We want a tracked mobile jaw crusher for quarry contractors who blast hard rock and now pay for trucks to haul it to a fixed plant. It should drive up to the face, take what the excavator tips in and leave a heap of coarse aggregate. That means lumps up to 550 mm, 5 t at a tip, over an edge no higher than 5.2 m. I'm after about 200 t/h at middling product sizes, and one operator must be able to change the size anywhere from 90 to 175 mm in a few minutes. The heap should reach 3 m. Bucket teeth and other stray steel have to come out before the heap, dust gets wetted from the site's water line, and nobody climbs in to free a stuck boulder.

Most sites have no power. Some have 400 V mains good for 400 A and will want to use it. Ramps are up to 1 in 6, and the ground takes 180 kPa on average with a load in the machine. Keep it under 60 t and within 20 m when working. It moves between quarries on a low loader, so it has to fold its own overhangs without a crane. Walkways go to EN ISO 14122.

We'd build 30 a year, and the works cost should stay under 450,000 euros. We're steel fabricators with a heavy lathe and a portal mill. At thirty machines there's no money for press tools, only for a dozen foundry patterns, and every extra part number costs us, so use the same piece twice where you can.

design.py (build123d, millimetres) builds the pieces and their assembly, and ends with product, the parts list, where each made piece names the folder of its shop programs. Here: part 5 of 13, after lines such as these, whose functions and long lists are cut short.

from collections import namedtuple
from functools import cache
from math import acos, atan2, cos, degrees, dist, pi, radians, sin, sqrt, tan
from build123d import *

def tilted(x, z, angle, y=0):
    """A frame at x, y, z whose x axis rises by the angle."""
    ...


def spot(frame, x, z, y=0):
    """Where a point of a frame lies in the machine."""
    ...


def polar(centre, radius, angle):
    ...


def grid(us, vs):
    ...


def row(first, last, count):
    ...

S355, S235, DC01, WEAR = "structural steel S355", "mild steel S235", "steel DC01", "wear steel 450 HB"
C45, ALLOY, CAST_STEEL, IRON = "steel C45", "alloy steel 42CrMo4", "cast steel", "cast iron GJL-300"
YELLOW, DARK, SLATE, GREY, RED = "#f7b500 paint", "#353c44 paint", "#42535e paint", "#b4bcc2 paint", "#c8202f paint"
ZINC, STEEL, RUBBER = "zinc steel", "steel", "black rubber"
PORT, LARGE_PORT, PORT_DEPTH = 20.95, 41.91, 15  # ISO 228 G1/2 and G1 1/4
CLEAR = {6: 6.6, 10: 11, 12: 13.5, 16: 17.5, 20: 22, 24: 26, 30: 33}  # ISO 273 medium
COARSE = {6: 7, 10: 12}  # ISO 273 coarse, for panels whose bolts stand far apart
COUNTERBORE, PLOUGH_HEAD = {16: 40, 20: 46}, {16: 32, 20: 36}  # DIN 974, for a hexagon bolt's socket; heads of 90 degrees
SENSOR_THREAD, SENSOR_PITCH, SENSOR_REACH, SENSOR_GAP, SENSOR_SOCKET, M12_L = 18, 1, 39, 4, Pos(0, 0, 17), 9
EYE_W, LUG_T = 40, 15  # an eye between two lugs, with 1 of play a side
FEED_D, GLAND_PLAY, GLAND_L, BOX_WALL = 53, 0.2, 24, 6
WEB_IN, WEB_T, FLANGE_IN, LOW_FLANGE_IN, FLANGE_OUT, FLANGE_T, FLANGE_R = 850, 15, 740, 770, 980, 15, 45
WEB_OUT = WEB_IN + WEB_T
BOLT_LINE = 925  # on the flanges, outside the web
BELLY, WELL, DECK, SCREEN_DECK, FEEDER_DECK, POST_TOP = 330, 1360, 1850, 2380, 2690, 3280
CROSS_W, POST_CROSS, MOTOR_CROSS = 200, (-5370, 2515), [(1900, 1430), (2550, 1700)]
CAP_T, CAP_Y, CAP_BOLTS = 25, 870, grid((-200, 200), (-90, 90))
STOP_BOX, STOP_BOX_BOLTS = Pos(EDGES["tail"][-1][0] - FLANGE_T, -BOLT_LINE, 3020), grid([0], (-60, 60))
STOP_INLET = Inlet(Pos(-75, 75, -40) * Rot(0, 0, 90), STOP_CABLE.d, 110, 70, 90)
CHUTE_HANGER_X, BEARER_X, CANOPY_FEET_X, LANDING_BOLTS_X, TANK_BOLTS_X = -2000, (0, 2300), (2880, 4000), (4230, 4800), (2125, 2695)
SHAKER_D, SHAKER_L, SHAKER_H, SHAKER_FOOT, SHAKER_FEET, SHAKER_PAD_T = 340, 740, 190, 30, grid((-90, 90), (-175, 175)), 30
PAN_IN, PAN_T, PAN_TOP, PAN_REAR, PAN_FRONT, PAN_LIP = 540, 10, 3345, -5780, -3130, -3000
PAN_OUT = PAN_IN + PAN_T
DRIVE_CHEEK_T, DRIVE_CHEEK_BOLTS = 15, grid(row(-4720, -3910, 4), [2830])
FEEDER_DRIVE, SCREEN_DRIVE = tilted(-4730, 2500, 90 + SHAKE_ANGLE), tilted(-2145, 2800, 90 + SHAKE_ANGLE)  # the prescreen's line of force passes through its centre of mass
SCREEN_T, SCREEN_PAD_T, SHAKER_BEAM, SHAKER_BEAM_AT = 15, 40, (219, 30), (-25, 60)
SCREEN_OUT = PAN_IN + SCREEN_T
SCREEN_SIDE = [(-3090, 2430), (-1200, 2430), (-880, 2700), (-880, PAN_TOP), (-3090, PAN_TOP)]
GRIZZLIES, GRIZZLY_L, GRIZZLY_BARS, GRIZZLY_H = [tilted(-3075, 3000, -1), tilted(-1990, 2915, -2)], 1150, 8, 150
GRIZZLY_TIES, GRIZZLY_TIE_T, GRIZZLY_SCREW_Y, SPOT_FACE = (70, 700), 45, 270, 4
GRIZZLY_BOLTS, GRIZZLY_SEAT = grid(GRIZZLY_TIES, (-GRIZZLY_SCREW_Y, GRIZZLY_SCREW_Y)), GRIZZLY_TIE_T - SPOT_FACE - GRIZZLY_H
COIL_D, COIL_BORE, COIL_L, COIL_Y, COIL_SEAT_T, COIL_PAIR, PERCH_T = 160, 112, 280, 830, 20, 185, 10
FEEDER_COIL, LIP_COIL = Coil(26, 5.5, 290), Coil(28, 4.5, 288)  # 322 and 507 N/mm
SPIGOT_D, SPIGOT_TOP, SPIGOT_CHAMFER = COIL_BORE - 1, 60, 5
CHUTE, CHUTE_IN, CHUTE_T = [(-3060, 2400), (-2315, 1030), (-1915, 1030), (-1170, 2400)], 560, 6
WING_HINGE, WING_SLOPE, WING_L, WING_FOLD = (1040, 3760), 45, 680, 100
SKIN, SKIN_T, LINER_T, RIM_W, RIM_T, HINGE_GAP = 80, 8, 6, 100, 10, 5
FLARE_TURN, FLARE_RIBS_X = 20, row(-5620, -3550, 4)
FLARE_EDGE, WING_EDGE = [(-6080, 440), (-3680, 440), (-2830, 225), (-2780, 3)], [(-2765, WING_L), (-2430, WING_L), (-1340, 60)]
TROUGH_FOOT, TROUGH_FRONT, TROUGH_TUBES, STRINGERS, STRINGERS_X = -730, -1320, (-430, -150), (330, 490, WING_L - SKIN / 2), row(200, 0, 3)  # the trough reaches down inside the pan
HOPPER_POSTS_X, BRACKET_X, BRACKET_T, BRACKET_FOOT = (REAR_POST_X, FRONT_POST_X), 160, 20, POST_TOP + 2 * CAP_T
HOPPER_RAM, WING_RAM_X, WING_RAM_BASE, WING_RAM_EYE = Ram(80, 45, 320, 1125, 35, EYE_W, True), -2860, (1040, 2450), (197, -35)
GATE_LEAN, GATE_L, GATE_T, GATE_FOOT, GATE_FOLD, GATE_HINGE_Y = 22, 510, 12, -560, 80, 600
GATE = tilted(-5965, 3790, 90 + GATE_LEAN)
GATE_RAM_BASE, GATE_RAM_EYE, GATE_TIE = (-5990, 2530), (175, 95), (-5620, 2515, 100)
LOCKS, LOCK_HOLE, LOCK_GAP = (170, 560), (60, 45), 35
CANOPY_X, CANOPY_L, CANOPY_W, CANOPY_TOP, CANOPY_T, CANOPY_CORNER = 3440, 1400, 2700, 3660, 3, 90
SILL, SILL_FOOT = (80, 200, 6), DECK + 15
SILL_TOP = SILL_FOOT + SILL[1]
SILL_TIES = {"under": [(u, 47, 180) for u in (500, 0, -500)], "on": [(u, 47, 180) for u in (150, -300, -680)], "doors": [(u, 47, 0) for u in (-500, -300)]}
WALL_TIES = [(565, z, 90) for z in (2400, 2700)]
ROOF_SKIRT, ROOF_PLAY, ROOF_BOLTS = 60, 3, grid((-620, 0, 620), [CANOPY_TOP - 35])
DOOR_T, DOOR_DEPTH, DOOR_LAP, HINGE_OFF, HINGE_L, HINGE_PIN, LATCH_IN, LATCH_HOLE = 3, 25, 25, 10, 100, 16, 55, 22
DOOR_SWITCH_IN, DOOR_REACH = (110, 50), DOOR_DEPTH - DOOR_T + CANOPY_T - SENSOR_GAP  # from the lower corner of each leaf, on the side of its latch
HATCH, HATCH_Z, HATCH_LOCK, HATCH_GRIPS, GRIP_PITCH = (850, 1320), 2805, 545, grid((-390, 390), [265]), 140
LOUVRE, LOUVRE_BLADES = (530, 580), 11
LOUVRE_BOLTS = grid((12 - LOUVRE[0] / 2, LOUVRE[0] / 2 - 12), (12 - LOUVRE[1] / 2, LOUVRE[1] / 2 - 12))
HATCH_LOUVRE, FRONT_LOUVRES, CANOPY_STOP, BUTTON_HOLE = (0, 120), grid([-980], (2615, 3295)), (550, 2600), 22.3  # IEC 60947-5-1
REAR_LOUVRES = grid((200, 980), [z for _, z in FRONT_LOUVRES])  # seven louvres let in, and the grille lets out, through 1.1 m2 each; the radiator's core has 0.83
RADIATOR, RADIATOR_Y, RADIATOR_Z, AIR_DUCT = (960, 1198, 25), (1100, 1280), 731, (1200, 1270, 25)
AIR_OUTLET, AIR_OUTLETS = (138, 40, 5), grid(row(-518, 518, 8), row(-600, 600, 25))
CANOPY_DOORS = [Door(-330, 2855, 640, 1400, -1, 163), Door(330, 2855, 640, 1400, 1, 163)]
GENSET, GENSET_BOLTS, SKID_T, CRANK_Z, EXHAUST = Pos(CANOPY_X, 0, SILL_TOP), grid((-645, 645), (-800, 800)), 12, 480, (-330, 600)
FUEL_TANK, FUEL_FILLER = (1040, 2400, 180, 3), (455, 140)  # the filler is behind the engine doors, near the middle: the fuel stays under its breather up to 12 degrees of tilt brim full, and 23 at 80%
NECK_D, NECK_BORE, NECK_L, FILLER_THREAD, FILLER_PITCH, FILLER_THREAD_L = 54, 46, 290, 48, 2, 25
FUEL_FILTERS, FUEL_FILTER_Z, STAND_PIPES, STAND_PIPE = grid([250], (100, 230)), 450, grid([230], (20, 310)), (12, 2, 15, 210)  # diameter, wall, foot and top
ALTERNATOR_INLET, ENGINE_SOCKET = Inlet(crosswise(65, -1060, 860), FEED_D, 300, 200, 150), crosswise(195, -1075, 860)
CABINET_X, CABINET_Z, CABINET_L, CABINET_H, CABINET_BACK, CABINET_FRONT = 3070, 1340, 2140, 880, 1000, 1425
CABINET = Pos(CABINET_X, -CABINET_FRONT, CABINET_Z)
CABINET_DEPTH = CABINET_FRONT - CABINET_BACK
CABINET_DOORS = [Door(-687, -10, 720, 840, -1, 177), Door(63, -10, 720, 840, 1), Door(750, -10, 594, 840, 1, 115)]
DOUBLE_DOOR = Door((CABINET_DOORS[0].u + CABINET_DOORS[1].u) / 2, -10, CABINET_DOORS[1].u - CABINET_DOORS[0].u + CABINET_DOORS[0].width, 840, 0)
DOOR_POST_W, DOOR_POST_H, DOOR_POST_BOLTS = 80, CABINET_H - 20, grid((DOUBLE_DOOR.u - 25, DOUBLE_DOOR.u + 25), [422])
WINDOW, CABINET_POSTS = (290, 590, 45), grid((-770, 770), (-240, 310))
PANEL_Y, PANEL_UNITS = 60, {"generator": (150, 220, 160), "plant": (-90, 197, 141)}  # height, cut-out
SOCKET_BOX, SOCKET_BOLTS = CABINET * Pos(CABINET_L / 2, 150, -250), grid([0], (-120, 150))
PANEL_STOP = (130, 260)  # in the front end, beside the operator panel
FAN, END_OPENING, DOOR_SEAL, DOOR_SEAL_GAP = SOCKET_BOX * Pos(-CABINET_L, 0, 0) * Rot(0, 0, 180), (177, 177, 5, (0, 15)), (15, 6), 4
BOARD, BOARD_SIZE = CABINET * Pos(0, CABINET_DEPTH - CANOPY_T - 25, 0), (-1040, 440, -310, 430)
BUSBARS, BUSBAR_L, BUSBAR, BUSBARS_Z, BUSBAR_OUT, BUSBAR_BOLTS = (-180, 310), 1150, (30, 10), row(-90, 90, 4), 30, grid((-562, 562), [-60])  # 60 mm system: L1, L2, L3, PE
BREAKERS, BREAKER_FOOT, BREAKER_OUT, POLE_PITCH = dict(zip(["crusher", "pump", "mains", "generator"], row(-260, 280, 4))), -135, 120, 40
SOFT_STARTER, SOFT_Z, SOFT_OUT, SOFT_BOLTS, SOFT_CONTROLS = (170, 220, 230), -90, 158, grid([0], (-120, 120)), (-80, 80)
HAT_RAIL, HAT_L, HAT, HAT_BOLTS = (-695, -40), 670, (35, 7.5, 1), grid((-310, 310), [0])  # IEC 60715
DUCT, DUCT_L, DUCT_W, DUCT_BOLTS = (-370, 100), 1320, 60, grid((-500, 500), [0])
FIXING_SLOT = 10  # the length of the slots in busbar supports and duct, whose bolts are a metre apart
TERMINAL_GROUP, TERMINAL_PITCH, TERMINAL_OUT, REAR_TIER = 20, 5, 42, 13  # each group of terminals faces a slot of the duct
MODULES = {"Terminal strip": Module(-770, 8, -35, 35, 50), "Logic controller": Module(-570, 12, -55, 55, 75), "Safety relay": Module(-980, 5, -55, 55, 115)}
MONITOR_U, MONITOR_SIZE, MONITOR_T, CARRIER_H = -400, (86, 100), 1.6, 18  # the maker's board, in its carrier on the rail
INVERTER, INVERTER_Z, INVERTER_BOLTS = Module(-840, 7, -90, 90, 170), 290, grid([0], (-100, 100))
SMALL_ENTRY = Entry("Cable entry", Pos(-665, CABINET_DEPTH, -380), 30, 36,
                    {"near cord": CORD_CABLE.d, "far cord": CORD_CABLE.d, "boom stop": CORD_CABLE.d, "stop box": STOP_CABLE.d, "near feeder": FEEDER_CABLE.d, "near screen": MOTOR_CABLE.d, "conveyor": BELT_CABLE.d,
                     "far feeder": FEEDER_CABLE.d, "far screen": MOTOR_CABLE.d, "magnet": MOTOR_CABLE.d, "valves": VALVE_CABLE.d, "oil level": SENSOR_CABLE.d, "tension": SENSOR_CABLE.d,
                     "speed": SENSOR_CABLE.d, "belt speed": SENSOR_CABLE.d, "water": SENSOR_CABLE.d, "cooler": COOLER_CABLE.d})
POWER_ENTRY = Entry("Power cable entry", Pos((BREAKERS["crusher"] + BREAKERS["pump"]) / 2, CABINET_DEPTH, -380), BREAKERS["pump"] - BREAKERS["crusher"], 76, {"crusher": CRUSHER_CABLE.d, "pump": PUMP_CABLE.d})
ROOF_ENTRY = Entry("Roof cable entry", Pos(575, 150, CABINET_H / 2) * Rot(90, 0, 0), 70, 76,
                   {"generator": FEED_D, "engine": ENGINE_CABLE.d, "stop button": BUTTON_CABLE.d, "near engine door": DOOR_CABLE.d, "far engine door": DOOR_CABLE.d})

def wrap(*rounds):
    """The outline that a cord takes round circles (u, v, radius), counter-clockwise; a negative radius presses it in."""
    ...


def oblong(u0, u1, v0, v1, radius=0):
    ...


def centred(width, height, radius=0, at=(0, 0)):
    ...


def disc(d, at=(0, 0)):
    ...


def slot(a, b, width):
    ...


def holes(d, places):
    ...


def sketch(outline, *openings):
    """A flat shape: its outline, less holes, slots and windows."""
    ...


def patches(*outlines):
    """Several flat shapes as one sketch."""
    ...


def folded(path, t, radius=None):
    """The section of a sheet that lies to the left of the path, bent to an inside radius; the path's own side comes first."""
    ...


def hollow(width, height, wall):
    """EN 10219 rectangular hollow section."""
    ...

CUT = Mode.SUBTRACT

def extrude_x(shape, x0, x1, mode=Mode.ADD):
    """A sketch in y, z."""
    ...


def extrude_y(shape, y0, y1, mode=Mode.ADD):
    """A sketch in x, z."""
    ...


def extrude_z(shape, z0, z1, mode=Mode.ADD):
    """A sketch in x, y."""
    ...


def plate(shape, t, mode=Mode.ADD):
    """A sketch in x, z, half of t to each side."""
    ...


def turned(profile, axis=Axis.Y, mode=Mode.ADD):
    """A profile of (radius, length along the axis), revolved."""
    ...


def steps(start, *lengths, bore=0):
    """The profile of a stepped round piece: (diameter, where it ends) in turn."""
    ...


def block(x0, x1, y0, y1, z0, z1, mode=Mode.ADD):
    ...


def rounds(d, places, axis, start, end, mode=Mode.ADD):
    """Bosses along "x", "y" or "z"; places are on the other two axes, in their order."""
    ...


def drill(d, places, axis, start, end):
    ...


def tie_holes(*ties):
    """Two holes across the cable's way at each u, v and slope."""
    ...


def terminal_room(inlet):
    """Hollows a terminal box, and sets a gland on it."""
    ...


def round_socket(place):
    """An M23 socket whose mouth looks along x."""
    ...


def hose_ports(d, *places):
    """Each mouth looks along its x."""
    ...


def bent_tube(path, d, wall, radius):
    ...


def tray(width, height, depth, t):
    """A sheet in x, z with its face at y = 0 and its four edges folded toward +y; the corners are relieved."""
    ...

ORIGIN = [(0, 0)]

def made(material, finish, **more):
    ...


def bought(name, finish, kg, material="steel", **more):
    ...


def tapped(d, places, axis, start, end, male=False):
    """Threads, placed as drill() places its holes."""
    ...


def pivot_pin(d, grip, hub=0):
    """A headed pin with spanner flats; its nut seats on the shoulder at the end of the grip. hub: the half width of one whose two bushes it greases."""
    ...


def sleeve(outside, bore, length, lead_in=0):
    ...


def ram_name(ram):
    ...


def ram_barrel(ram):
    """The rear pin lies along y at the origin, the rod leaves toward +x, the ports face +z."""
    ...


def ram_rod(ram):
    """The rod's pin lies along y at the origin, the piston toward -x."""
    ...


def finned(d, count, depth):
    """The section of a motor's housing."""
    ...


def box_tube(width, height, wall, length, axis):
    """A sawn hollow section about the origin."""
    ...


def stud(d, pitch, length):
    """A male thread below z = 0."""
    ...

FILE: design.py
@made(S355, YELLOW)
def make_feeder_drive_plate():
    with BuildPart() as piece:
        extrude_z(sketch(centred(500, 2 * (PAN_OUT + DRIVE_CHEEK_T)), *holes(24, [(x, y + side * 250) for x, y in SHAKER_FEET for side in (-1, 1)])), -SHAKER_PAD_T, 0)
    return piece.part


@made(S355, YELLOW)
def make_feeder_drive_rib():
    with BuildPart() as piece:
        extrude_x(sketch(oblong(-PAN_OUT, PAN_OUT, -SHAKER_PAD_T - 250, -SHAKER_PAD_T)), -10, 10)
    return piece.part


def perch(width, side, height=170):
    """It reaches from a side to the top of the springs; its ends are folded up as gussets."""
    reach = COIL_Y + 100 - side
    with BuildPart() as piece:
        extrude_x(sketch(folded([(-width / 2, height), (-width / 2, 0), (width / 2, 0), (width / 2, height)], PERCH_T)), 0, reach)
        plate(sketch([(40, height), (reach, 50), (reach, height)]), width, CUT)
    return piece.part


@made(S355, YELLOW)
def make_feeder_perch():
    return perch(240, PAN_OUT)


@made(S355, YELLOW)
def make_screen_perch():
    return perch(200 + COIL_PAIR, SCREEN_OUT)


def coil_seat(outline, *spigots):
    spigot = SPIGOT_D / 2
    with BuildPart() as piece:
        extrude_z(sketch(outline), 0, COIL_SEAT_T)
        for x in spigots:
            turned([(0, 0), (spigot, 0), (spigot, SPIGOT_TOP - SPIGOT_CHAMFER), (spigot - SPIGOT_CHAMFER, SPIGOT_TOP), (0, SPIGOT_TOP)], Axis((x, 0, 0), (0, 0, 1)))
    return piece.part


@made(S355, DARK)
def make_coil_seat():
    return coil_seat(disc(COIL_D + 10), 0)


@made(S355, DARK)
def make_double_coil_seat():
    return coil_seat(centred(COIL_PAIR + COIL_D + 10, COIL_D - 12, 50), -COIL_PAIR / 2, COIL_PAIR / 2)


def coil_spring(coil):
    with BuildPart() as piece:
        turned(steps(0, (COIL_BORE + 2 * coil.wire, COIL_L), bore=COIL_BORE), Axis.Z)
    return piece.part


@made("spring steel", "black paint")
def make_feeder_spring():
    return coil_spring(FEEDER_COIL)


@made("spring steel", "black paint")
def make_front_feeder_spring():
    return coil_spring(LIP_COIL)


@made(S355, DARK)
def make_spring_stand():
    return box_tube(250, 150, 10, SCREEN_DECK - DECK, "z")


@made(S355, YELLOW)
def make_screen_side():
    with BuildPart() as piece:
        plate(sketch(SCREEN_SIDE), SCREEN_T)
        with Locations(SCREEN_DRIVE):
            drill(260, [SHAKER_BEAM_AT], "y", -SCREEN_T, SCREEN_T)  # with room to weld the beam to its pad
    return piece.part


@made(S355, YELLOW)
def make_screen_back():
    with BuildPart() as piece:
        extrude_x(sketch(oblong(-PAN_IN, PAN_IN, SCREEN_SIDE[0][1], 3000)), 0, PAN_T)
    return piece.part


@made(S355, YELLOW)
def make_shaker_pad():
    with BuildPart() as piece:
        extrude_z(sketch(oblong(-185, 130, -210, 210, 40), *holes(24, SHAKER_FEET)), -SCREEN_PAD_T, 0)
    return piece.part


@made(S355, YELLOW)
def make_shaker_beam():
    # It joins the two pads, so that the motors' moments cancel in it and leave the sides unbent.
    d, wall = SHAKER_BEAM
    return sleeve(d, d - 2 * wall, 2 * SCREEN_OUT)


@made(S355, YELLOW)
def make_grizzly_beam():
    with BuildPart() as piece:
        plate(sketch(oblong(-40, 40, -GRIZZLY_H - 100, -GRIZZLY_H)), 2 * PAN_IN)
        drill(20, grid([0], (-GRIZZLY_SCREW_Y, GRIZZLY_SCREW_Y)), "z", -GRIZZLY_H - 45, -GRIZZLY_H)
    return piece.part


@made(CAST_STEEL, "cast iron")
def make_grizzly():
    # The gaps open from 50 to 80 toward the crusher, so that nothing wedges.
    pitch = 2 * PAN_IN / GRIZZLY_BARS
    with BuildPart() as piece:
        for y in row(pitch / 2 - PAN_IN, PAN_IN - pitch / 2, GRIZZLY_BARS):
            extrude_z(sketch([(x, y + side * (pitch - gap) / 2) for x, gap, side in ((0, 50, -1), (GRIZZLY_L, 80, -1), (GRIZZLY_L, 80, 1), (0, 50, 1))]), 35 - GRIZZLY_H, 0)
        plate(sketch([(780, 35 - GRIZZLY_H), (GRIZZLY_L, 35 - GRIZZLY_H), (GRIZZLY_L, -40)]), 2 * PAN_IN, CUT)
        for x in GRIZZLY_TIES:
            plate(sketch(oblong(x - 45, x + 45, -GRIZZLY_H, GRIZZLY_TIE_T - GRIZZLY_H)), 2 * PAN_IN - 10)
        drill(CLEAR[20], GRIZZLY_BOLTS, "z", -GRIZZLY_H, 0)
        drill(COUNTERBORE[20], GRIZZLY_BOLTS, "z", GRIZZLY_SEAT, 0)  # spot faces that go under the cast skin
    return piece.part


@made(S355, YELLOW)
def make_chute_side():
    with BuildPart() as piece:
        plate(sketch(CHUTE), CHUTE_T)
    return piece.part


@made(WEAR, YELLOW)
def make_chute_slope():
    with BuildPart() as piece:
        extrude_z(sketch(oblong(0, dist(*CHUTE[:2]), -CHUTE_IN, CHUTE_IN)), 0, CHUTE_T)
    return piece.part


@made(S355, YELLOW)
def make_chute_hanger():
    with BuildPart() as piece:
        plate(sketch(folded([(CHUTE_IN + CHUTE_T, 150), (CHUTE_IN + CHUTE_T, 0), (FLANGE_OUT - 15, 0)], 15)), 200)
        drill(CLEAR[16], grid([BOLT_LINE], (-60, 60)), "z", 0, 15)
    return piece.part


# ---- Hopper
def on_slope(along, above):
    """Distance from the machine's middle, and height."""
    return polar(polar(WING_HINGE, along, WING_SLOPE), above, WING_SLOPE + 90)


def rear_edge(along):
    """Where a side's skin meets the plane of the back."""
    face = spot(GATE, 0, -SKIN)
    return (face.X - (on_slope(along, SKIN)[1] - face.Z) * tan(radians(GATE_LEAN)), along)


def side_sheet(outline, t):
    with BuildPart() as piece:
        plate(sketch(outline), t)
    return piece.part


def back_sheet(start, end, gap, t):
    """It fits between the liners of the sides."""
    out, height = on_slope(0, SKIN + SKIN_T + LINER_T)
    half = [(along, out + (spot(GATE, along, -SKIN).Z - height) / tan(radians(WING_SLOPE)) - gap) for along in (start, end)]
    with BuildPart() as piece:
        extrude_z(sketch(half[::-1] + [(along, -y) for along, y in half]), -t, 0)
    return piece.part


def stringer(along, front, width=SKIN):
    with BuildPart() as piece:
        extrude_x(hollow(SKIN, width, 6), round(rear_edge(along)[0], -1) + 60, front)
    return piece.part


TROUGH_SHEET = [rear_edge(-HINGE_GAP), rear_edge(TROUGH_FOOT), (TROUGH_FRONT, TROUGH_FOOT), (TROUGH_FRONT, -HINGE_GAP)]
WING_SHEET = [rear_edge(WING_L), rear_edge(HINGE_GAP), (WING_EDGE[2][0], HINGE_GAP), *folded(WING_EDGE, RIM_T)[2:0:-1]]
FLARE_SHEET = folded(FLARE_EDGE, RIM_T)[3::-1]


@made(S355, DARK)
def make_hopper_foot():
    with BuildPart() as piece:
        extrude_z(sketch(centred(460, 260, 20), *holes(CLEAR[20], CAP_BOLTS)), 0, CAP_T)
    return piece.part


@made(S355, DARK)
def make_hopper_bracket():
    low, high = TROUGH_TUBES
    seat = [(-10, 60), (-10, SKIN), (high + 50, SKIN), (high + 50, 0), (high - 50, 0), (high - 50, SKIN), (low + 50, SKIN), (low + 50, 0), (low - 50, 0)]
    with BuildPart() as piece:
        plate(sketch([(750, BRACKET_FOOT), (990, BRACKET_FOOT), (990, 3625), (*on_slope(60, -60), 59), (*on_slope(60, 60), 59), *[on_slope(*at) for at in seat]], disc(50, WING_HINGE)), BRACKET_T)
    return piece.part


@made(S355, DARK)
def make_bracket_cover():
    with BuildPart() as piece:
        extrude_x(sketch(oblong(-BRACKET_X - BRACKET_T / 2, BRACKET_X + BRACKET_T / 2, BRACKET_FOOT, 3615)), 990, 998)
    return piece.part


@made(S355, DARK)
def make_trough_tube():
    return stringer(TROUGH_TUBES[0], TROUGH_FRONT, 100)


@made(WEAR, DARK)
def make_trough_skin():
    return side_sheet([(x - 10 * (k < 2), along) for k, (x, along) in enumerate(TROUGH_SHEET)], GATE_T)


@made(S355, YELLOW)
def make_trough_rim():
    return side_sheet(oblong(TROUGH_FRONT, TROUGH_FRONT + RIM_T, TROUGH_FOOT + 140, -HINGE_GAP), RIM_W)


@made(WEAR, DARK)
def make_trough_back():
    return back_sheet(GATE_FOOT, -HINGE_GAP, (GATE_T - SKIN_T - LINER_T) / sin(radians(WING_SLOPE)), GATE_T)


@made(S355, DARK)
def make_wing_skin():
    return side_sheet(WING_SHEET, SKIN_T)


@made(WEAR, YELLOW)
def make_wing_liner():
    return side_sheet(WING_SHEET, LINER_T)


@made(S355, YELLOW)
def make_wing_rim():
    return side_sheet(folded(WING_EDGE, RIM_T), RIM_W)


@made(S355, DARK)
def make_wing_stringer():
    return stringer(STRINGERS[2], -2440)


def wing_rib(root, *openings):
    """It is notched over the stringers."""
    notches = [corner for along in list(STRINGERS)[::-1] for corner in ((along + SKIN / 2, SKIN), (along + SKIN / 2, 0), (along - SKIN / 2, 0), (along - SKIN / 2, SKIN))]
    with BuildPart() as piece:
        plate(sketch([*root, (250, -60), (WING_L, -25), *notches[1:], (HINGE_GAP + 5, SKIN)], *openings), BRACKET_T)
    return piece.part


@made(S355, DARK)
def make_wing_hinge_rib():
    return wing_rib([(HINGE_GAP + 5, 60), (-60, 60, 59), (-60, -60, 59)], disc(50))


@made(S355, DARK)
def make_wing_middle_rib():
    return wing_rib([(HINGE_GAP + 5, 50)])


@made(S355, DARK)
def make_wing_lug():
    # It is notched over the lowest stringer, which takes the cylinder's moment off the skin
    notch, toe = STRINGERS[0] - SKIN / 2, STRINGERS[0] + 28
    with BuildPart() as piece:
        plate(sketch(wrap((*WING_RAM_EYE, 45), (toe, -15, 0), (toe, 0, 0), (notch, 0, 0), (notch, SKIN, 0), (90, SKIN, 0)), disc(35, WING_RAM_EYE)), LUG_T)
    return piece.part


@made(S355, DARK)
def make_flare_skin():
    return side_sheet([(FLARE_EDGE[0][0], 0), (FLARE_EDGE[-1][0], 0), *FLARE_SHEET], SKIN_T)


@made(WEAR, YELLOW)
def make_flare_liner():
    return side_sheet([(FLARE_EDGE[0][0], FLARE_EDGE[-1][1]), *FLARE_SHEET], LINER_T)


@made(S355, YELLOW)
def make_flare_rim():
    return side_sheet(folded(FLARE_EDGE, RIM_T), RIM_W)


@made(S355, DARK)
def make_flare_rib():
    # Its foot is mitred to stand on the upper stringer.
    with BuildPart() as piece:
        extrude_x(hollow(160, 60, 5), -30, 380)
        plate(sketch([(-40, -40), *[((z - 30 - SKIN_T) * tan(radians(FLARE_TURN)), z) for z in (-40, 40)], (-40, 40)]), 160, CUT)
    return piece.part


@made(ALLOY, ZINC)
def make_wing_pin():
    return pivot_pin(50, 2 * BRACKET_X + BRACKET_T)


@made(S355, DARK)
def make_wing_ram_lug():
    with BuildPart() as piece:
        plate(sketch(wrap((*WING_RAM_BASE, 45), (840, SCREEN_DECK, 0), (FLANGE_OUT, SCREEN_DECK, 0)), disc(35, WING_RAM_BASE)), LUG_T)
    return piece.part


@bought(ram_name(HOPPER_RAM), GREY, 22)
def make_hopper_barrel():
    return ram_barrel(HOPPER_RAM)


@bought(ram_name(HOPPER_RAM), "chrome", 15)
def make_hopper_rod():
    return ram_rod(HOPPER_RAM)


@made(WEAR, DARK)
def make_gate_skin():
    return back_sheet(HINGE_GAP, GATE_L, 10, GATE_T)


@made(S355, DARK)
def make_gate_tube():
    return box_tube(SKIN, SKIN, 6, 2400, "y")


@made(S355, DARK)
def make_gate_rib():
    with BuildPart() as piece:
        plate(sketch([(10, -SKIN), (GATE_L - SKIN, -SKIN), (GATE_L - SKIN, 0), (60, 45), (-45, 45, 44), (-45, -45, 44), (10, -45)], disc(35)), LUG_T)
    return piece.part


@made(S355, DARK)
def make_gate_hinge_lug():
    with BuildPart() as piece:
        plate(sketch([(-300, -SKIN), (-10, -SKIN), (-10, -45), (45, -45, 44), (45, 45, 44), (-60, 45), (-300, -50)], disc(35)), EYE_W)
    return piece.part


@made(S355, DARK)
def make_gate_lug():
    with BuildPart() as piece:
        plate(sketch(wrap((*GATE_RAM_EYE, 45), (60, -SKIN, 0), (GATE_L - SKIN, -SKIN, 0), (GATE_L - SKIN, 0, 0)), disc(35, GATE_RAM_EYE)), LUG_T)
    return piece.part


@made(S355, DARK)
def make_gate_ram_arm():
    x, z = POST_CROSS[0] - CROSS_W / 2, POST_CROSS[1]
    with BuildPart() as piece:
        plate(sketch(wrap((*GATE_RAM_BASE, 45), (x, z - 80, 0), (x, z + 80, 0)), disc(35, GATE_RAM_BASE), *tie_holes(GATE_TIE)), LUG_T)
    return piece.part


@made(S355, DARK)
def make_wing_lock_lug():
    with BuildPart() as piece:
        plate(sketch([(-55, SKIN), (-55, 40), (LOCK_HOLE[0] + 32, 5, 30), (LOCK_HOLE[0] + 32, SKIN, 30)], disc(25, LOCK_HOLE)), LUG_T)
    return piece.part


@made(S355, DARK)
def make_gate_lock_lug():
    lean = sin(radians(GATE_LEAN)) * cos(radians(WING_SLOPE))
    with BuildPart() as piece:
        plate(sketch(wrap((*LOCK_HOLE, 32), *[(above * lean / sqrt(1 - lean ** 2), SKIN + above, 0) for above in (120, 30)]), disc(25, LOCK_HOLE)), LUG_T)
    return piece.part


@made(C45, ZINC)
def make_lock_pin():
    with BuildPart() as piece:
        turned([(0, -490), (8, -490), (12.35, -475), (12.35, 0), (20, 0), (20, 10), (10, 15), (10, 40), (18, 45), (18, 55), (0, 55)], Axis.Z)
    return piece.part


@bought("emergency stop station with sounder and beacon, 24 V, IP66", GREY, 2.5, "PC", threads=tapped(12, STOP_BOX_BOLTS, "x", 0, -15))
def make_stop_box():
    with BuildPart() as piece:
        extrude_x(sketch(centred(150, 200, 12)), -120, 0)
        turned([(0, 100), (40, 100), (40, 230, 30), (0, 230)], Axis((-60, 0, 0), (0, 0, 1)))
        turned(steps(-115, (40, -100), (22, -75)), Axis((-60, 0, 0), (0, 1, 0)))
        drill(12, STOP_BOX_BOLTS, "x", -15, 0)
        terminal_room(STOP_INLET)
    return piece.part


# ---- Generator canopy
def louvre_opening(at):
    return centred(LOUVRE[0] - 48, LOUVRE[1] - 48, 3, at)


def door_switch_at(door):
    return door.u - door.hand * (door.width / 2 - DOOR_SWITCH_IN[0]), door.z - door.height / 2 + DOOR_SWITCH_IN[1]


def door_opening(door, *leaves):
    """For the switch of each leaf named, an ear with a tapped hole stands up from its lower edge."""
    first, *corners = centred(door.width - 2 * DOOR_LAP, door.height - 2 * DOOR_LAP, 10, (door.u, door.z))
    switches = [door_switch_at(leaf) for leaf in leaves]
    ears = [corner for u, z in switches for corner in ((u - 22, first[1], 5), (u - 22, z + 22, 15), (u + 22, z + 22, 15), (u + 22, first[1], 5))]
    return [[first, *ears, *corners], *holes(SENSOR_THREAD, switches)]


def canopy_end(*openings):
    """Its edges are folded round as the corner posts."""
    half = CANOPY_L / 2
    with BuildPart() as piece:
        extrude_z(sketch(folded([(-half, CANOPY_CORNER), (-half, 0), (half, 0), (half, CANOPY_CORNER)], CANOPY_T)), SILL_TOP, CANOPY_TOP - 8)
        extrude_y(patches(*openings, *holes(6, ROOF_BOLTS)), 0, CANOPY_T, CUT)
    return piece.part


def canopy_wall(*openings):
    half = CANOPY_W / 2 - CANOPY_CORNER
    with BuildPart() as piece:
        extrude_x(sketch(folded([(25, CANOPY_TOP - CANOPY_T), (0, CANOPY_TOP - CANOPY_T), (0, SILL_TOP)], CANOPY_T)), -half, half)
        extrude_y(patches(*openings), 0, CANOPY_T, CUT)
    return piece.part


def door_leaf(width, height, latch, *openings, gap=0):
    with BuildPart() as piece:
        tray(width, height, DOOR_DEPTH - gap, DOOR_T)
        extrude_y(patches(centred(LATCH_HOLE, LATCH_HOLE, 5, latch), *openings), 0, DOOR_T, CUT)
    return piece.part


def hinged_leaf(door, *openings, gap=0):
    """Drawn with its hinges on the right; turned over, it serves on the left."""
    return door_leaf(door.width, door.height, (LATCH_IN - door.width / 2, 0), *openings, gap=gap)


def tank_tub(length, width, height, t, *openings):
    with BuildPart() as piece:
        plate(sketch(folded([(-length / 2, height - t), (-length / 2, 0), (length / 2, 0), (length / 2, height - t)], t)), width - 2 * t)
        extrude_x(sketch(folded([(width / 2, 0), (width / 2, height), (-width / 2, height), (-width / 2, 0)], t)), -length, length, CUT)
        if openings:
            extrude_z(patches(*openings), 0, t, CUT)
    return piece.part


def tank_lid(length, width, height, t, *openings):
    """Its ends are folded down over the tub."""
    with BuildPart() as piece:
        extrude_x(sketch(folded([(width / 2, 0), (width / 2, height), (-width / 2, height), (-width / 2, 0)], t)), -length / 2, length / 2)
        extrude_z(patches(*openings), height - t, height, CUT)
    return piece.part


GENERATING_SET = "open generating set 250 kVA, 400 V, 1500 rpm: six-cylinder diesel 8.9 l, alternator with 400 A breaker, ducted radiator, silencer, 24 V battery"
DOOR_HINGE, DOOR_LATCH = "weld-on lift-off hinge, barrel 16, 100 long", "snap-in quarter-turn latch with lockable handle and cam, IP65"


@made(S355, SLATE)
def make_canopy_bearer():
    with BuildPart() as piece:
        extrude_z(sketch(centred(CANOPY_L, 100), *holes(CLEAR[16], [(x - CANOPY_X, 0) for x in CANOPY_FEET_X])), DECK, SILL_FOOT)
    return piece.part


@made(S355, SLATE)
def make_canopy_sill():
    flange, height, t = SILL
    with BuildPart() as piece:
        extrude_x(sketch(folded([(flange, height), (0, height), (0, 0), (flange, 0)], t)), t - CANOPY_W / 2, CANOPY_W / 2 - t)
        drill(CLEAR[16], [(y, CANOPY_L / 2 - x) for x, y in GENSET_BOLTS[2:]], "z", height - t, height)
        extrude_z(patches(*tie_holes(*SILL_TIES["under"], *SILL_TIES["on"])), 0, t, CUT)
    return piece.part


@made(S355, SLATE)
def make_canopy_end_sill():
    with BuildPart() as piece:
        extrude_y(sketch(oblong(-CANOPY_L / 2, CANOPY_L / 2, 0, SILL[1]), *holes(40, grid((-650, 650), [120]))), 0, SILL[2])
    return piece.part


@made(S235, SLATE)
def make_fuel_tub():
    return tank_tub(*FUEL_TANK)


@made(S235, SLATE)
def make_fuel_lid():
    return tank_lid(*FUEL_TANK, disc(NECK_BORE, FUEL_FILLER), *holes(CLEAR[STAND_PIPE[0]], STAND_PIPES))


@bought("tank stand pipe 12 x 2, 195 long, with welding flange", SLATE, 0.13)
def make_stand_pipe():
    # The engine draws its fuel through one, and returns it through the other
    d, wall, foot, top = STAND_PIPE
    with BuildPart() as piece:
        turned(steps(foot, (d, FUEL_TANK[2]), (40, FUEL_TANK[2] + 4), (d, top), bore=d - 2 * wall), Axis.Z)
    return piece.part


@made(S235, SLATE)
def make_filler_neck():
    with BuildPart() as piece:
        turned(steps(0, (NECK_D, NECK_L), bore=NECK_BORE), Axis.Z)
        drill(FILLER_THREAD, ORIGIN, "z", NECK_L - FILLER_THREAD_L, NECK_L)
    return piece.part


@bought("filler cap with breather, M48x2", "black plastic", 0.15, "PA6", threads=stud(FILLER_THREAD, FILLER_PITCH, 20))
def make_filler_cap():
    with BuildPart() as piece:
        extrude_z(sketch(finned(80, 12, 4)), 0, 35)
        rounds(FILLER_THREAD, ORIGIN, "z", -20, 0)
    return piece.part


@made(S235, SLATE)
def make_canopy_near_wall():
    return canopy_end(oblong(DOOR_LAP - HATCH[0] / 2, HATCH[0] / 2 - DOOR_LAP, HATCH_Z - HATCH[1] / 2 + DOOR_LAP, HATCH_Z + HATCH_LOCK + LATCH_IN - DOOR_LAP, 10), disc(BUTTON_HOLE, CANOPY_STOP))


@made(S235, SLATE)
def make_canopy_far_wall():
    # The radiator blows out through the grille.
    return canopy_end(*[centred(*AIR_OUTLET, (u, SILL_TOP + RADIATOR_Z + v)) for u, v in AIR_OUTLETS])


@made(S235, SLATE)
def make_canopy_front_wall():
    return canopy_wall(*map(louvre_opening, FRONT_LOUVRES), *[opening for door in CANOPY_DOORS for opening in door_opening(door, door)])


@made(S235, SLATE)
def make_canopy_rear_wall():
    return canopy_wall(*map(louvre_opening, REAR_LOUVRES), *tie_holes(*WALL_TIES))


@made(S235, SLATE)
def make_canopy_roof():
    with BuildPart() as piece:
        tray(CANOPY_L + 2 * CANOPY_T + ROOF_PLAY, CANOPY_W + 2 * CANOPY_T, ROOF_SKIRT, CANOPY_T)
        drill(COARSE[6], [(x, CANOPY_TOP - z) for x, z in ROOF_BOLTS], "z", -CANOPY_W, CANOPY_W)
        drill(150, [EXHAUST], "y", 0, CANOPY_T)
    return piece.part


@made(DC01, SLATE)
def make_canopy_hatch():
    return door_leaf(*HATCH, (0, HATCH_LOCK), louvre_opening(HATCH_LOUVRE), *holes(6, [(HATCH_LOUVRE[0] + u, HATCH_LOUVRE[1] + v) for u, v in LOUVRE_BOLTS]),
                     *holes(CLEAR[6], [(x, z + side * GRIP_PITCH / 2) for x, z in HATCH_GRIPS for side in (-1, 1)]))


@made(S235, SLATE)
def make_hatch_ledge():
    # The hatch stands behind its lip, and is lifted out.
    with BuildPart() as piece:
        extrude_x(sketch(folded([(0, 0), (-DOOR_DEPTH - 0.5, 0), (-DOOR_DEPTH - 0.5, 16)], DOOR_T)), 10 - HATCH[0] / 2, HATCH[0] / 2 - 10)
    return piece.part


@made(DC01, SLATE)
def make_canopy_door():
    return hinged_leaf(CANOPY_DOORS[0])


@bought("steel weather louvre 530 x 580, bolted or plug-welded at its corners", "#6f7b84 paint", 5.3)
def make_louvre():
    width, height = LOUVRE[0] - 50, LOUVRE[1] - 50
    with BuildPart() as piece:
        extrude_y(sketch(centred(*LOUVRE, 5), centred(width - 4, height - 4), *holes(COARSE[6], LOUVRE_BOLTS)), -3, 0)
        extrude_y(sketch(centred(width, height), centred(width - 4, height - 4)), 0, 25)
        extrude_x(patches(*[[(-3, z - 14), (-1, z - 14), (-1, z - 4), (25, z + 12), (25, z + 14), (-3, z - 3)] for z in row(18 - height / 2, height / 2 - 18, LOUVRE_BLADES)]), 1 - width / 2, width / 2 - 1)
    return piece.part


@bought("bow handle, M6 at 140", "black plastic", 0.09, "PA6", threads=tapped(6, grid([0], (-GRIP_PITCH / 2, GRIP_PITCH / 2)), "y", 0, -14))
def make_bow_handle():
    with BuildPart() as piece:
        bent_tube([(0, 0, -GRIP_PITCH / 2), (0, -45, -GRIP_PITCH / 2), (0, -45, GRIP_PITCH / 2), (0, 0, GRIP_PITCH / 2)], 22, 0, 25)
        drill(6, grid([0], (-GRIP_PITCH / 2, GRIP_PITCH / 2)), "y", -14, 0)
    return piece.part


@bought(f"{DOOR_HINGE}, pin half", SLATE, 0.1)
def make_fixed_hinge_half():
    # Its nose is welded to the frame.
    with BuildPart() as piece:
        extrude_z(sketch(wrap((0, 0, 8), (3, HINGE_OFF, 0), (-3, HINGE_OFF, 0))), -HINGE_L / 2, 0)
        rounds(9, ORIGIN, "z", 0, HINGE_PIN)
    return piece.part


@bought(f"{DOOR_HINGE}, socket half", SLATE, 0.06)
def make_door_hinge_half():
    with BuildPart() as piece:
        extrude_z(sketch(wrap((0, 0, 8), (3, HINGE_OFF, 0), (-3, HINGE_OFF, 0))), 0, HINGE_L / 2)
        drill(9.1, ORIGIN, "z", 0, HINGE_PIN + 2)
    return piece.part


@bought(DOOR_LATCH, "black plastic", 0.02, "PA6")
def make_latch_housing():
    with BuildPart() as piece:
        extrude_y(sketch(centred(34, 60, 8)), -6, 0)
        extrude_y(sketch(centred(LATCH_HOLE - 0.2, LATCH_HOLE - 0.2, 5)), 0, 16)
        extrude_y(sketch(centred(LATCH_HOLE + 1.2, 10)), DOOR_T, DOOR_T + 2)  # barbs
        drill(12.1, ORIGIN, "y", -6, 16)
    return piece.part


@bought(DOOR_LATCH, "chrome", 0.16, "zinc")
def make_latch_handle():
    with BuildPart() as piece:
        turned(steps(-30, (24, -6), (12, DOOR_DEPTH + CANOPY_T + 0.2)))
        extrude_y(sketch(slot((0, -65), (0, 65), 18)), -40, -28)
        extrude_y(sketch(centred(8.04, 8.04)), 0, DOOR_DEPTH + CANOPY_T + 5)
    return piece.part


@bought(DOOR_LATCH, ZINC, 0.03)
def make_latch_cam():
    face = DOOR_DEPTH + CANOPY_T + 0.2
    with BuildPart() as piece:
        extrude_y(sketch(slot((0, 0), (-35, 0), 20), centred(8, 8)), face, face + 4)
        extrude_x(patches(*[[(face, side * 3), (face + 3, side * 11), (face, side * 11)] for side in (-1, 1)]), -50, -12, CUT)
    return piece.part


@bought("snap-in mushroom stop button for a 22.3 hole, 60 head, 2 NC, IP66", "red plastic", 0.07, "PA6")
def make_stop_button():
    with BuildPart() as piece:
        turned([(0, -40), (30, -40, 10), (30, -24), (12, -24), (12, -11), (20, -11), (20, 0), (11, 0), (11, CANOPY_T), (11.6, CANOPY_T), (11, CANOPY_T + 4), (11, 45), (0, 45)])
    return piece.part


def diesel_engine():
    half = [(110, 140, 20), (130, 340), (210, 380, 20), (210, 600, 60), (150, 700), (150, 1010), (110, 1020), (110, 1110, 30)]
    extrude_y(sketch(half + [(-x, *rest) for x, *rest in half[::-1]]), -200, 780)
    turned(steps(-330, (550, -200)), Axis((0, 0, CRANK_Z), (0, 1, 0)))  # flywheel housing, SAE 1
    for y in (-200, 650):
        extrude_y(sketch([(-370, 190), (370, 190), (370, 215), (200, 400), (-200, 400), (-370, 215)]), y - 45, y + 45)
    turned(steps(780, (260, 840)), Axis((0, 0, CRANK_Z), (0, 1, 0)))  # damper
    turned(steps(780, (160, 860), (90, 960)), Axis((0, 0, 760), (0, 1, 0)))  # fan hub
    rounds(90, [(-185, 920), (185, 920)], "y", -120, 700)  # manifolds
    turned(steps(130, (230, 220), (100, 280), (210, 370)), Axis((-300, 0, 930), (0, 1, 0)))  # turbocharger
    rounds(100, [*FUEL_FILTERS, (250, 500)], "z", FUEL_FILTER_Z, 700)  # filters
    hose_ports(PORT, *[tilted(x, FUEL_FILTER_Z, -90, y) for x, y in FUEL_FILTERS])
    turned(steps(-620, (290, -180), (110, 140)), Axis((-300, 0, 960), (0, 1, 0)))  # air cleaner
    turned([(0, -250), (160, -250, 30), (160, 750, 30), (0, 750)], Axis((EXHAUST[0], 0, 1300), (0, 1, 0)))  # silencer
    rounds(80, [(-300, 325)], "z", 1000, 1200)
    rounds(114, [EXHAUST], "z", 1400, CANOPY_TOP - SILL_TOP + 20)
    drill(108, [EXHAUST], "z", 1400, CANOPY_TOP - SILL_TOP + 20)

@bought(GENERATING_SET, DARK, 1855)
def make_diesel_generator():
    # On its skid, with the alternator, the radiator and the battery
    with BuildPart() as piece:
        for y in (-800, 800):
            block(-665, 665, y - 60, y + 60, 0, SKID_T)
            extrude_x(sketch(centred(100, 120, 10, (y, 60 + SKID_T))), SILL[0] - CANOPY_L / 2, CANOPY_L / 2 - SILL[0])  # cross beam from sill to sill, at 20 N/mm2
        for x in (-330, 330):
            extrude_y(sketch(centred(80, 120, 8, (x, 60 + SKID_T))), -1150, 1280)
        extrude_x(patches(*[centred(90, 110, 5, (y, 60 + SKID_T)) for y in (-800, 800)]), -CANOPY_L / 2, CANOPY_L / 2, CUT)
        extrude_y(patches(*[centred(70, 110, 4, (x, 60 + SKID_T)) for x in (-330, 330)]), -1150, 1280, CUT)
        rounds(80, grid((-330, 330), (-800, -200, 650)), "z", 120 + SKID_T, 190)  # rubber mounts
        drill(CLEAR[16], GENSET_BOLTS, "z", 0, SKID_T)
        turned([(0, -1200), (250, -1200, 40), (250, -480), (290, -460), (290, -330), (0, -330)], Axis((0, 0, CRANK_Z), (0, 1, 0)))
        extrude_y(sketch([(-370, 190), (370, 190), (370, 215), (200, 400), (-200, 400), (-370, 215)]), -900, -700)
        extrude_z(sketch(oblong(-230, 230, ALTERNATOR_INLET.place.position.Y, -660, 15)), CRANK_Z, 950)  # terminal box
        terminal_room(ALTERNATOR_INLET)
        round_socket(ENGINE_SOCKET)
        extrude_y(sketch(centred(*RADIATOR, (0, RADIATOR_Z))), *RADIATOR_Y)
        for inset, mode in ((4, Mode.ADD), (10, CUT)):  # its duct reaches the canopy's wall, so that no hot air comes back
            loft([Plane.XZ.offset(-y) * sketch(centred(width - inset, height - inset, at=(0, RADIATOR_Z))) for (width, height, _), y in ((RADIATOR, RADIATOR_Y[1]), (AIR_DUCT, CANOPY_W / 2 - CANOPY_T - 1))], ruled=True, mode=mode)
        extrude_y(sketch(oblong(-430, 430, 250, 1210)), 1265, 1280, CUT)
        turned(steps(960, (800, 1100)), Axis((0, 0, 760), (0, 1, 0)))  # fan in its cowl
        rounds(60, [(0, 1190)], "z", 1330, 1365)
        for y in (-480, -110):
            extrude_z(sketch(centred(175, 350, 8, (457, y))), 30, 220)
            rounds(18, grid([510], (y - 140, y + 140)), "z", 220, 238)
        diesel_engine()
    return piece.part


# ---- Control cabinet and oil supply
def panel_unit(name, *reliefs):
    """It clips into its cut-out."""
    _, width, height = PANEL_UNITS[name]
    with BuildPart() as piece:
        extrude_y(sketch(centred(width + 18, height + 18, 6)), -7, 0)
        extrude_y(sketch(centred(width - 0.4, height - 0.4)), 0, 42)
        extrude_y(sketch(centred(width + 1.2, 30)), DOOR_T, DOOR_T + 2)
        for relief in reliefs:
            extrude_y(sketch(relief), -7, -6, CUT)
    return piece.part


@made(S355, DARK)
def make_cabinet_post():
    with BuildPart() as piece:
        turned(steps(WEB_IN + 3, (30, WEB_OUT), (60, CABINET_BACK)))
        drill(16, ORIGIN, "y", CABINET_BACK - 36, CABINET_BACK)
    return piece.part


@made(S235, SLATE)
def make_cabinet_shell():
    # Its top reaches over the doors, and leads the rain off to the ends.
    half = CABINET_H / 2
    with BuildPart() as piece:
        extrude_x(sketch(folded([(0, -half), (CABINET_DEPTH, -half), (CABINET_DEPTH, half), (-30, half), (-50, half + 8)], CANOPY_T)), -CABINET_L / 2, CABINET_L / 2)
        drill(CLEAR[16], CABINET_POSTS, "y", CABINET_DEPTH - CANOPY_T, CABINET_DEPTH)
        for entry in (SMALL_ENTRY, POWER_ENTRY, ROOF_ENTRY):
            with Locations(entry.place):
                Box(entry_width(entry), 4 * CANOPY_T, entry.height, mode=CUT)
        extrude_z(patches(*[slot((u, 130), (u, 330), 6) for u in row(700, 1000, 16)]), -half, CANOPY_T - half, CUT)  # the fan's air leaves here
    return piece.part


@made(S235, SLATE)
def make_cabinet_face():
    # Folded back at both sides, it makes the ends too.
    half, back, end, at = CABINET_H / 2 - CANOPY_T, CABINET_DEPTH - CANOPY_T, CABINET_L / 2, SOCKET_BOX.position - CABINET.position
    with BuildPart() as piece:
        extrude_z(sketch(folded([(-end, back), (-end, 0), (end, 0), (end, back)], CANOPY_T)), -half, half)
        fillet(piece.edges().filter_by(Axis.X).group_by(Axis.Y)[-1], 1.5 * CANOPY_T)
        extrude_y(patches(*door_opening(DOUBLE_DOOR, *CABINET_DOORS[:2]), *door_opening(CABINET_DOORS[2]), *holes(CLEAR[6], DOOR_POST_BOLTS)), 0, CANOPY_T, CUT)
        extrude_x(sketch([(at.Y + y, at.Z + z, r) for y, z, r in centred(*END_OPENING)]), -end, end, CUT)
        drill(CLEAR[10], [(at.Y + y, at.Z + z) for y, z in SOCKET_BOLTS], "x", end - CANOPY_T, end)
        drill(BUTTON_HOLE, [PANEL_STOP], "x", end - CANOPY_T, end)
    return piece.part


@made(S235, SLATE)
def make_door_post():
    # Both latches catch behind it. Hooked in at the foot and bolted at the top, it comes out for work on the switchgear
    half, lap = DOUBLE_DOOR.height / 2 - DOOR_LAP, DOOR_POST_H / 2
    upper, lower = [[(CANOPY_T, side * lap), (CANOPY_T, DOUBLE_DOOR.z + side * (half - 2)), (0, DOUBLE_DOOR.z + side * (half - 27))] for side in (1, -1)]
    with BuildPart() as piece:
        extrude_x(sketch(folded(upper + lower[::-1], CANOPY_T)), DOUBLE_DOOR.u - DOOR_POST_W / 2, DOUBLE_DOOR.u + DOOR_POST_W / 2)
        drill(6, DOOR_POST_BOLTS, "y", 0, 2 * CANOPY_T)
    return piece.part


@made(S235, GREY)
def make_mounting_plate():
    # For the switchgear
    left, right, foot, top = BOARD_SIZE
    units = [(BUSBARS, BUSBAR_BOLTS), (HAT_RAIL, HAT_BOLTS), (DUCT, DUCT_BOLTS), ((INVERTER.u, INVERTER_Z), INVERTER_BOLTS),
             *[((BREAKERS[name], SOFT_Z), SOFT_BOLTS) for name in ("crusher", "pump")]]
    with BuildPart() as piece:
        extrude_z(sketch(folded([(left, 25), (left, 0), (right, 0), (right, 25)], CANOPY_T)), foot, top)
        extrude_y(patches(*holes(6, [(u + x, v + z) for (u, v), bolts in units for x, z in bolts]), *holes(50, CABINET_POSTS[:2])), 0, CANOPY_T, CUT)
    return piece.part


def fixing_slots(places):
    """For bolts M6, lengthwise."""
    reach = (FIXING_SLOT - CLEAR[6]) / 2
    return patches(*[slot((u - reach, v), (u + reach, v), CLEAR[6]) for u, v in places])


def clip_feet(width, height, t, levels=(0,)):
    """Sprung claws behind a unit, which snap over a rail or over bars of that height and thickness."""
    claw = [(-1, 0), (t, 0), (t, -0.6), (t + 2.5, 0), (t + 2.5, 1.2), (-1, 1.2)]
    extrude_x(patches(*[[(y, level + side * (height / 2 + z)) for y, z in claw] for level in levels for side in (-1, 1)]), -width / 2, width / 2)


def housing(width, foot, top, shoulder, depth):
    """The stepped case of a unit in the cabinet; its terminals lie in the shoulders."""
    extrude_x(sketch([(0, foot), (0, top), (-shoulder, top), (-shoulder, top - 20), (-depth, top - 20, 3), (-depth, foot + 20, 3), (-shoulder, foot + 20), (-shoulder, foot)]), -width / 2, width / 2)


def groups_of(count):
    """Where the groups of terminals lie, from the middle of a unit."""
    return [TERMINAL_GROUP * (k - (count - 1) / 2) for k in range(count)]


def terminal_screws(groups, levels, shoulder):
    drill(3.5, grid([u + TERMINAL_PITCH * k for u in groups_of(groups) for k in row(-1.5, 1.5, 4)], levels), "y", -shoulder, 3 - shoulder)


def rail_module(name, *reliefs):
    _, groups, foot, top, depth = MODULES[name]
    with BuildPart() as piece:
        housing(groups * TERMINAL_GROUP, foot, top, 44, depth)
        terminal_screws(groups, (foot + 10, top - 10), 44)
        extrude_y(patches(*reliefs), -depth, 1.5 - depth, CUT)
        clip_feet(groups * TERMINAL_GROUP - 10, HAT[0], HAT[2])
    return piece.part


def entry_holes(entry):
    return {name: entry.pitch * (k - (len(entry.cables) - 1) / 2) for k, name in enumerate(entry.cables)}


def entry_width(entry):
    return entry.pitch * (len(entry.cables) - 1) + entry.height


def entry_frame(entry):
    """It snaps into the wall, and its inserts grip and seal each cable."""
    width = entry_width(entry)
    with BuildPart() as piece:
        extrude_y(sketch(centred(width + 24, entry.height + 24, 6)), 0, GLAND_L - BOX_WALL)
        extrude_y(sketch(centred(width - 0.4, entry.height - 0.4)), -BOX_WALL, 0)
        extrude_y(sketch(centred(width + 1.2, 20)), -CANOPY_T - 2, -CANOPY_T)  # barbs
        for name, u in entry_holes(entry).items():
            drill(entry.cables[name] + GLAND_PLAY, [(u, 0)], "y", -BOX_WALL, GLAND_L)
    return piece.part


@bought("busbar set, 60 mm system, three bars and earth 30 x 10 on two supports, 630 A, 400 V", "copper", 13, "copper")
def make_busbar_set():
    with BuildPart() as piece:
        extrude_x(patches(*[centred(BUSBAR[1], BUSBAR[0], at=(BUSBAR[1] / 2 - BUSBAR_OUT, z)) for z in BUSBARS_Z]), -BUSBAR_L / 2, BUSBAR_L / 2)
        extrude_y(patches(*[centred(26, 230, 3, (u, 0)) for u, _ in BUSBAR_BOLTS]), -BUSBAR_OUT - 12, 0)
        drill(20, BUSBAR_BOLTS, "y", -BUSBAR_OUT - 12, -4)
        extrude_y(fixing_slots(BUSBAR_BOLTS), -4, 0, CUT)
    return piece.part


@bought("moulded-case circuit breaker on a busbar adapter, 400 V, trip set 80 to 400 A, undervoltage release 24 V, padlock and key interlock", "dark grey plastic", 6.5, "PA6")
def make_circuit_breaker():
    with BuildPart() as piece:
        housing(4 * POLE_PITCH + 10, BREAKER_FOOT, 115, 105, 135)
        drill(14, grid([POLE_PITCH * k for k in row(-1.5, 1.5, 4)], [BREAKER_FOOT + 10]), "y", -105, -100)
        extrude_y(sketch(centred(60, 100, 5)), -143, -135)
        extrude_y(sketch(centred(34, 16, 3, (0, 20))), -175, -143)  # toggle
        drill(12, grid(row(-50, 50, 4), [-85]), "y", -135, -133)  # trip settings
        clip_feet(60, *BUSBAR, BUSBARS_Z)
    return piece.part


@bought("motor starter on a busbar adapter: breaker, contactor and electronic overload, 400 V, set 4 to 32 A, coil 24 V", "light grey plastic", 1.3, "PA6")
def make_motor_starter():
    with BuildPart() as piece:
        housing(54, BREAKER_FOOT, 115, 60, 125)
        terminal_screws(2, [BREAKER_FOOT + 10], 60)
        block(-27, 27, -125, -95, -20, -5, CUT)
        rounds(32, [(0, 55)], "y", -131, -125)
        extrude_y(sketch(centred(8, 30, 2, (0, 55))), -145, -131)  # knob
        clip_feet(30, *BUSBAR, BUSBARS_Z)
    return piece.part


@bought("power supply on a busbar adapter, fused, 400 V to 24 V 20 A, two protected outputs", "light grey plastic", 1.4, "PA6")
def make_power_supply():
    with BuildPart() as piece:
        housing(54, BREAKER_FOOT, 115, 60, 135)
        terminal_screws(2, [BREAKER_FOOT + 10], 60)
        extrude_y(patches(*[centred(36, 4, at=(0, z)) for z in row(-80, 60, 15)]), -135, -132, CUT)
        clip_feet(30, *BUSBAR, BUSBARS_Z)
    return piece.part


@bought("soft starter with bypass and overload, 400 V, set 70 to 210 A, control 24 V", "dark grey plastic", 8.5, "PA6")
def make_soft_starter():
    width, height, depth = SOFT_STARTER
    with BuildPart() as piece:
        housing(width, -height / 2, height / 2, SOFT_OUT + 25, depth)
        extrude_y(sketch(centred(50, height + 40, 6), *holes(CLEAR[6], SOFT_BOLTS)), -4, 0)
        drill(14, grid([POLE_PITCH * k for k in row(-1.5, 1.5, 4)], (10 - height / 2, height / 2 - 10)), "y", -SOFT_OUT - 25, -SOFT_OUT - 20)
        extrude_y(patches(centred(80, 40, 3, (0, 40)), *holes(14, grid(row(-45, 45, 4), [-15]))), -depth, 1.5 - depth, CUT)  # display and keys
    return piece.part


@bought("top-hat rail 35 x 7.5, 670 long", ZINC, 0.25)
def make_hat_rail():
    height, depth, t = HAT
    half = [(0, 13.5), (t - depth, 13.5), (t - depth, height / 2), (-depth, height / 2), (-depth, 13.5 - t), (-t, 13.5 - t)]
    with BuildPart() as piece:
        extrude_x(sketch(half + [(y, -z) for y, z in half[::-1]]), -HAT_L / 2, HAT_L / 2)
        drill(CLEAR[6], HAT_BOLTS, "y", -t, 0)
    return piece.part


@bought("row of 32 rail terminals, 6 mm2, 41 A, 400 V, with earth terminals and end stops", "grey plastic", 0.45, "PA6")
def make_terminal_strip():
    return rail_module("Terminal strip", *[centred(TERMINAL_GROUP - 2, 10, at=(u, 0)) for u in groups_of(MODULES["Terminal strip"].groups)])


@bought("programmable controller for the rail, 24 V, CAN, radio receiver, 8 inputs, 32 protected outputs with valve drivers", "#4a6b78 plastic", 0.9, "PC")
def make_logic_controller():
    return rail_module("Logic controller", *[centred(40, 50, 2, (u, 0)) for u in row(-84, 84, 5)])


@bought("safety relay for the rail, 24 V, ten dual-channel inputs, four safe contacts", "yellow plastic", 0.5, "PA6")
def make_safety_relay():
    return rail_module("Safety relay", *holes(5, grid(row(-30, 30, 5), [15])))


@made("FR4", "green plastic")
def make_monitor_board():
    # On the controller's bus: it reads the belt's speed and the oil's temperature, and switches the cooler's fan and the water valve
    with BuildPart() as piece:
        extrude_z(sketch(centred(*MONITOR_SIZE)), 0, MONITOR_T)
    return piece.part


@bought("snap-in carrier for a circuit board 86 x 100, for the rail", "green plastic", 0.05, "PA6")
def make_board_carrier():
    # The board lies on its rim, between end walls and under four hooks.
    width, height = MONITOR_SIZE
    with BuildPart() as piece:
        extrude_y(sketch(centred(width + 4, height + 2.4)), -CARRIER_H, 0)
        extrude_y(patches(*[centred(1.9, height, at=(side * (width / 2 + 1.05), 0)) for side in (-1, 1)]), -CARRIER_H - MONITOR_T, 0)
        extrude_y(sketch(centred(width - 6, height - 8, 2)), -CARRIER_H, -3, CUT)
        clip_feet(width - 16, HAT[0], HAT[2])
        claw = [(0, 0), (MONITOR_T, 0), (MONITOR_T, -0.6), (MONITOR_T + 2.5, 0), (MONITOR_T + 2.5, 1.2), (0, 1.2)]
        extrude_x(patches(*[[(-CARRIER_H - y, side * (height / 2 + z)) for y, z in claw] for side in (-1, 1)]), 3 - width / 2, width / 2 - 3)
        block(8 - width / 2, width / 2 - 8, -2 * CARRIER_H, -CARRIER_H, -height, height, CUT)
    return piece.part


@bought("frequency inverter 11 kW, 400 V, with EMC filter", "dark grey plastic", 4, "PC")
def make_inverter():
    _, groups, foot, top, depth = INVERTER
    with BuildPart() as piece:
        housing(groups * TERMINAL_GROUP, foot, top, 60, depth)
        terminal_screws(groups, [foot + 10], 60)
        extrude_y(sketch(centred(50, top - foot + 40, 6), *holes(CLEAR[6], INVERTER_BOLTS)), -4, 0)
        extrude_y(patches(centred(60, 25, 3, (0, 45)), disc(30, (0, 5)), *[centred(100, 4, at=(0, z)) for z in row(-55, -25, 4)]), -depth, 1.5 - depth, CUT)  # display, dial and vents
    return piece.part
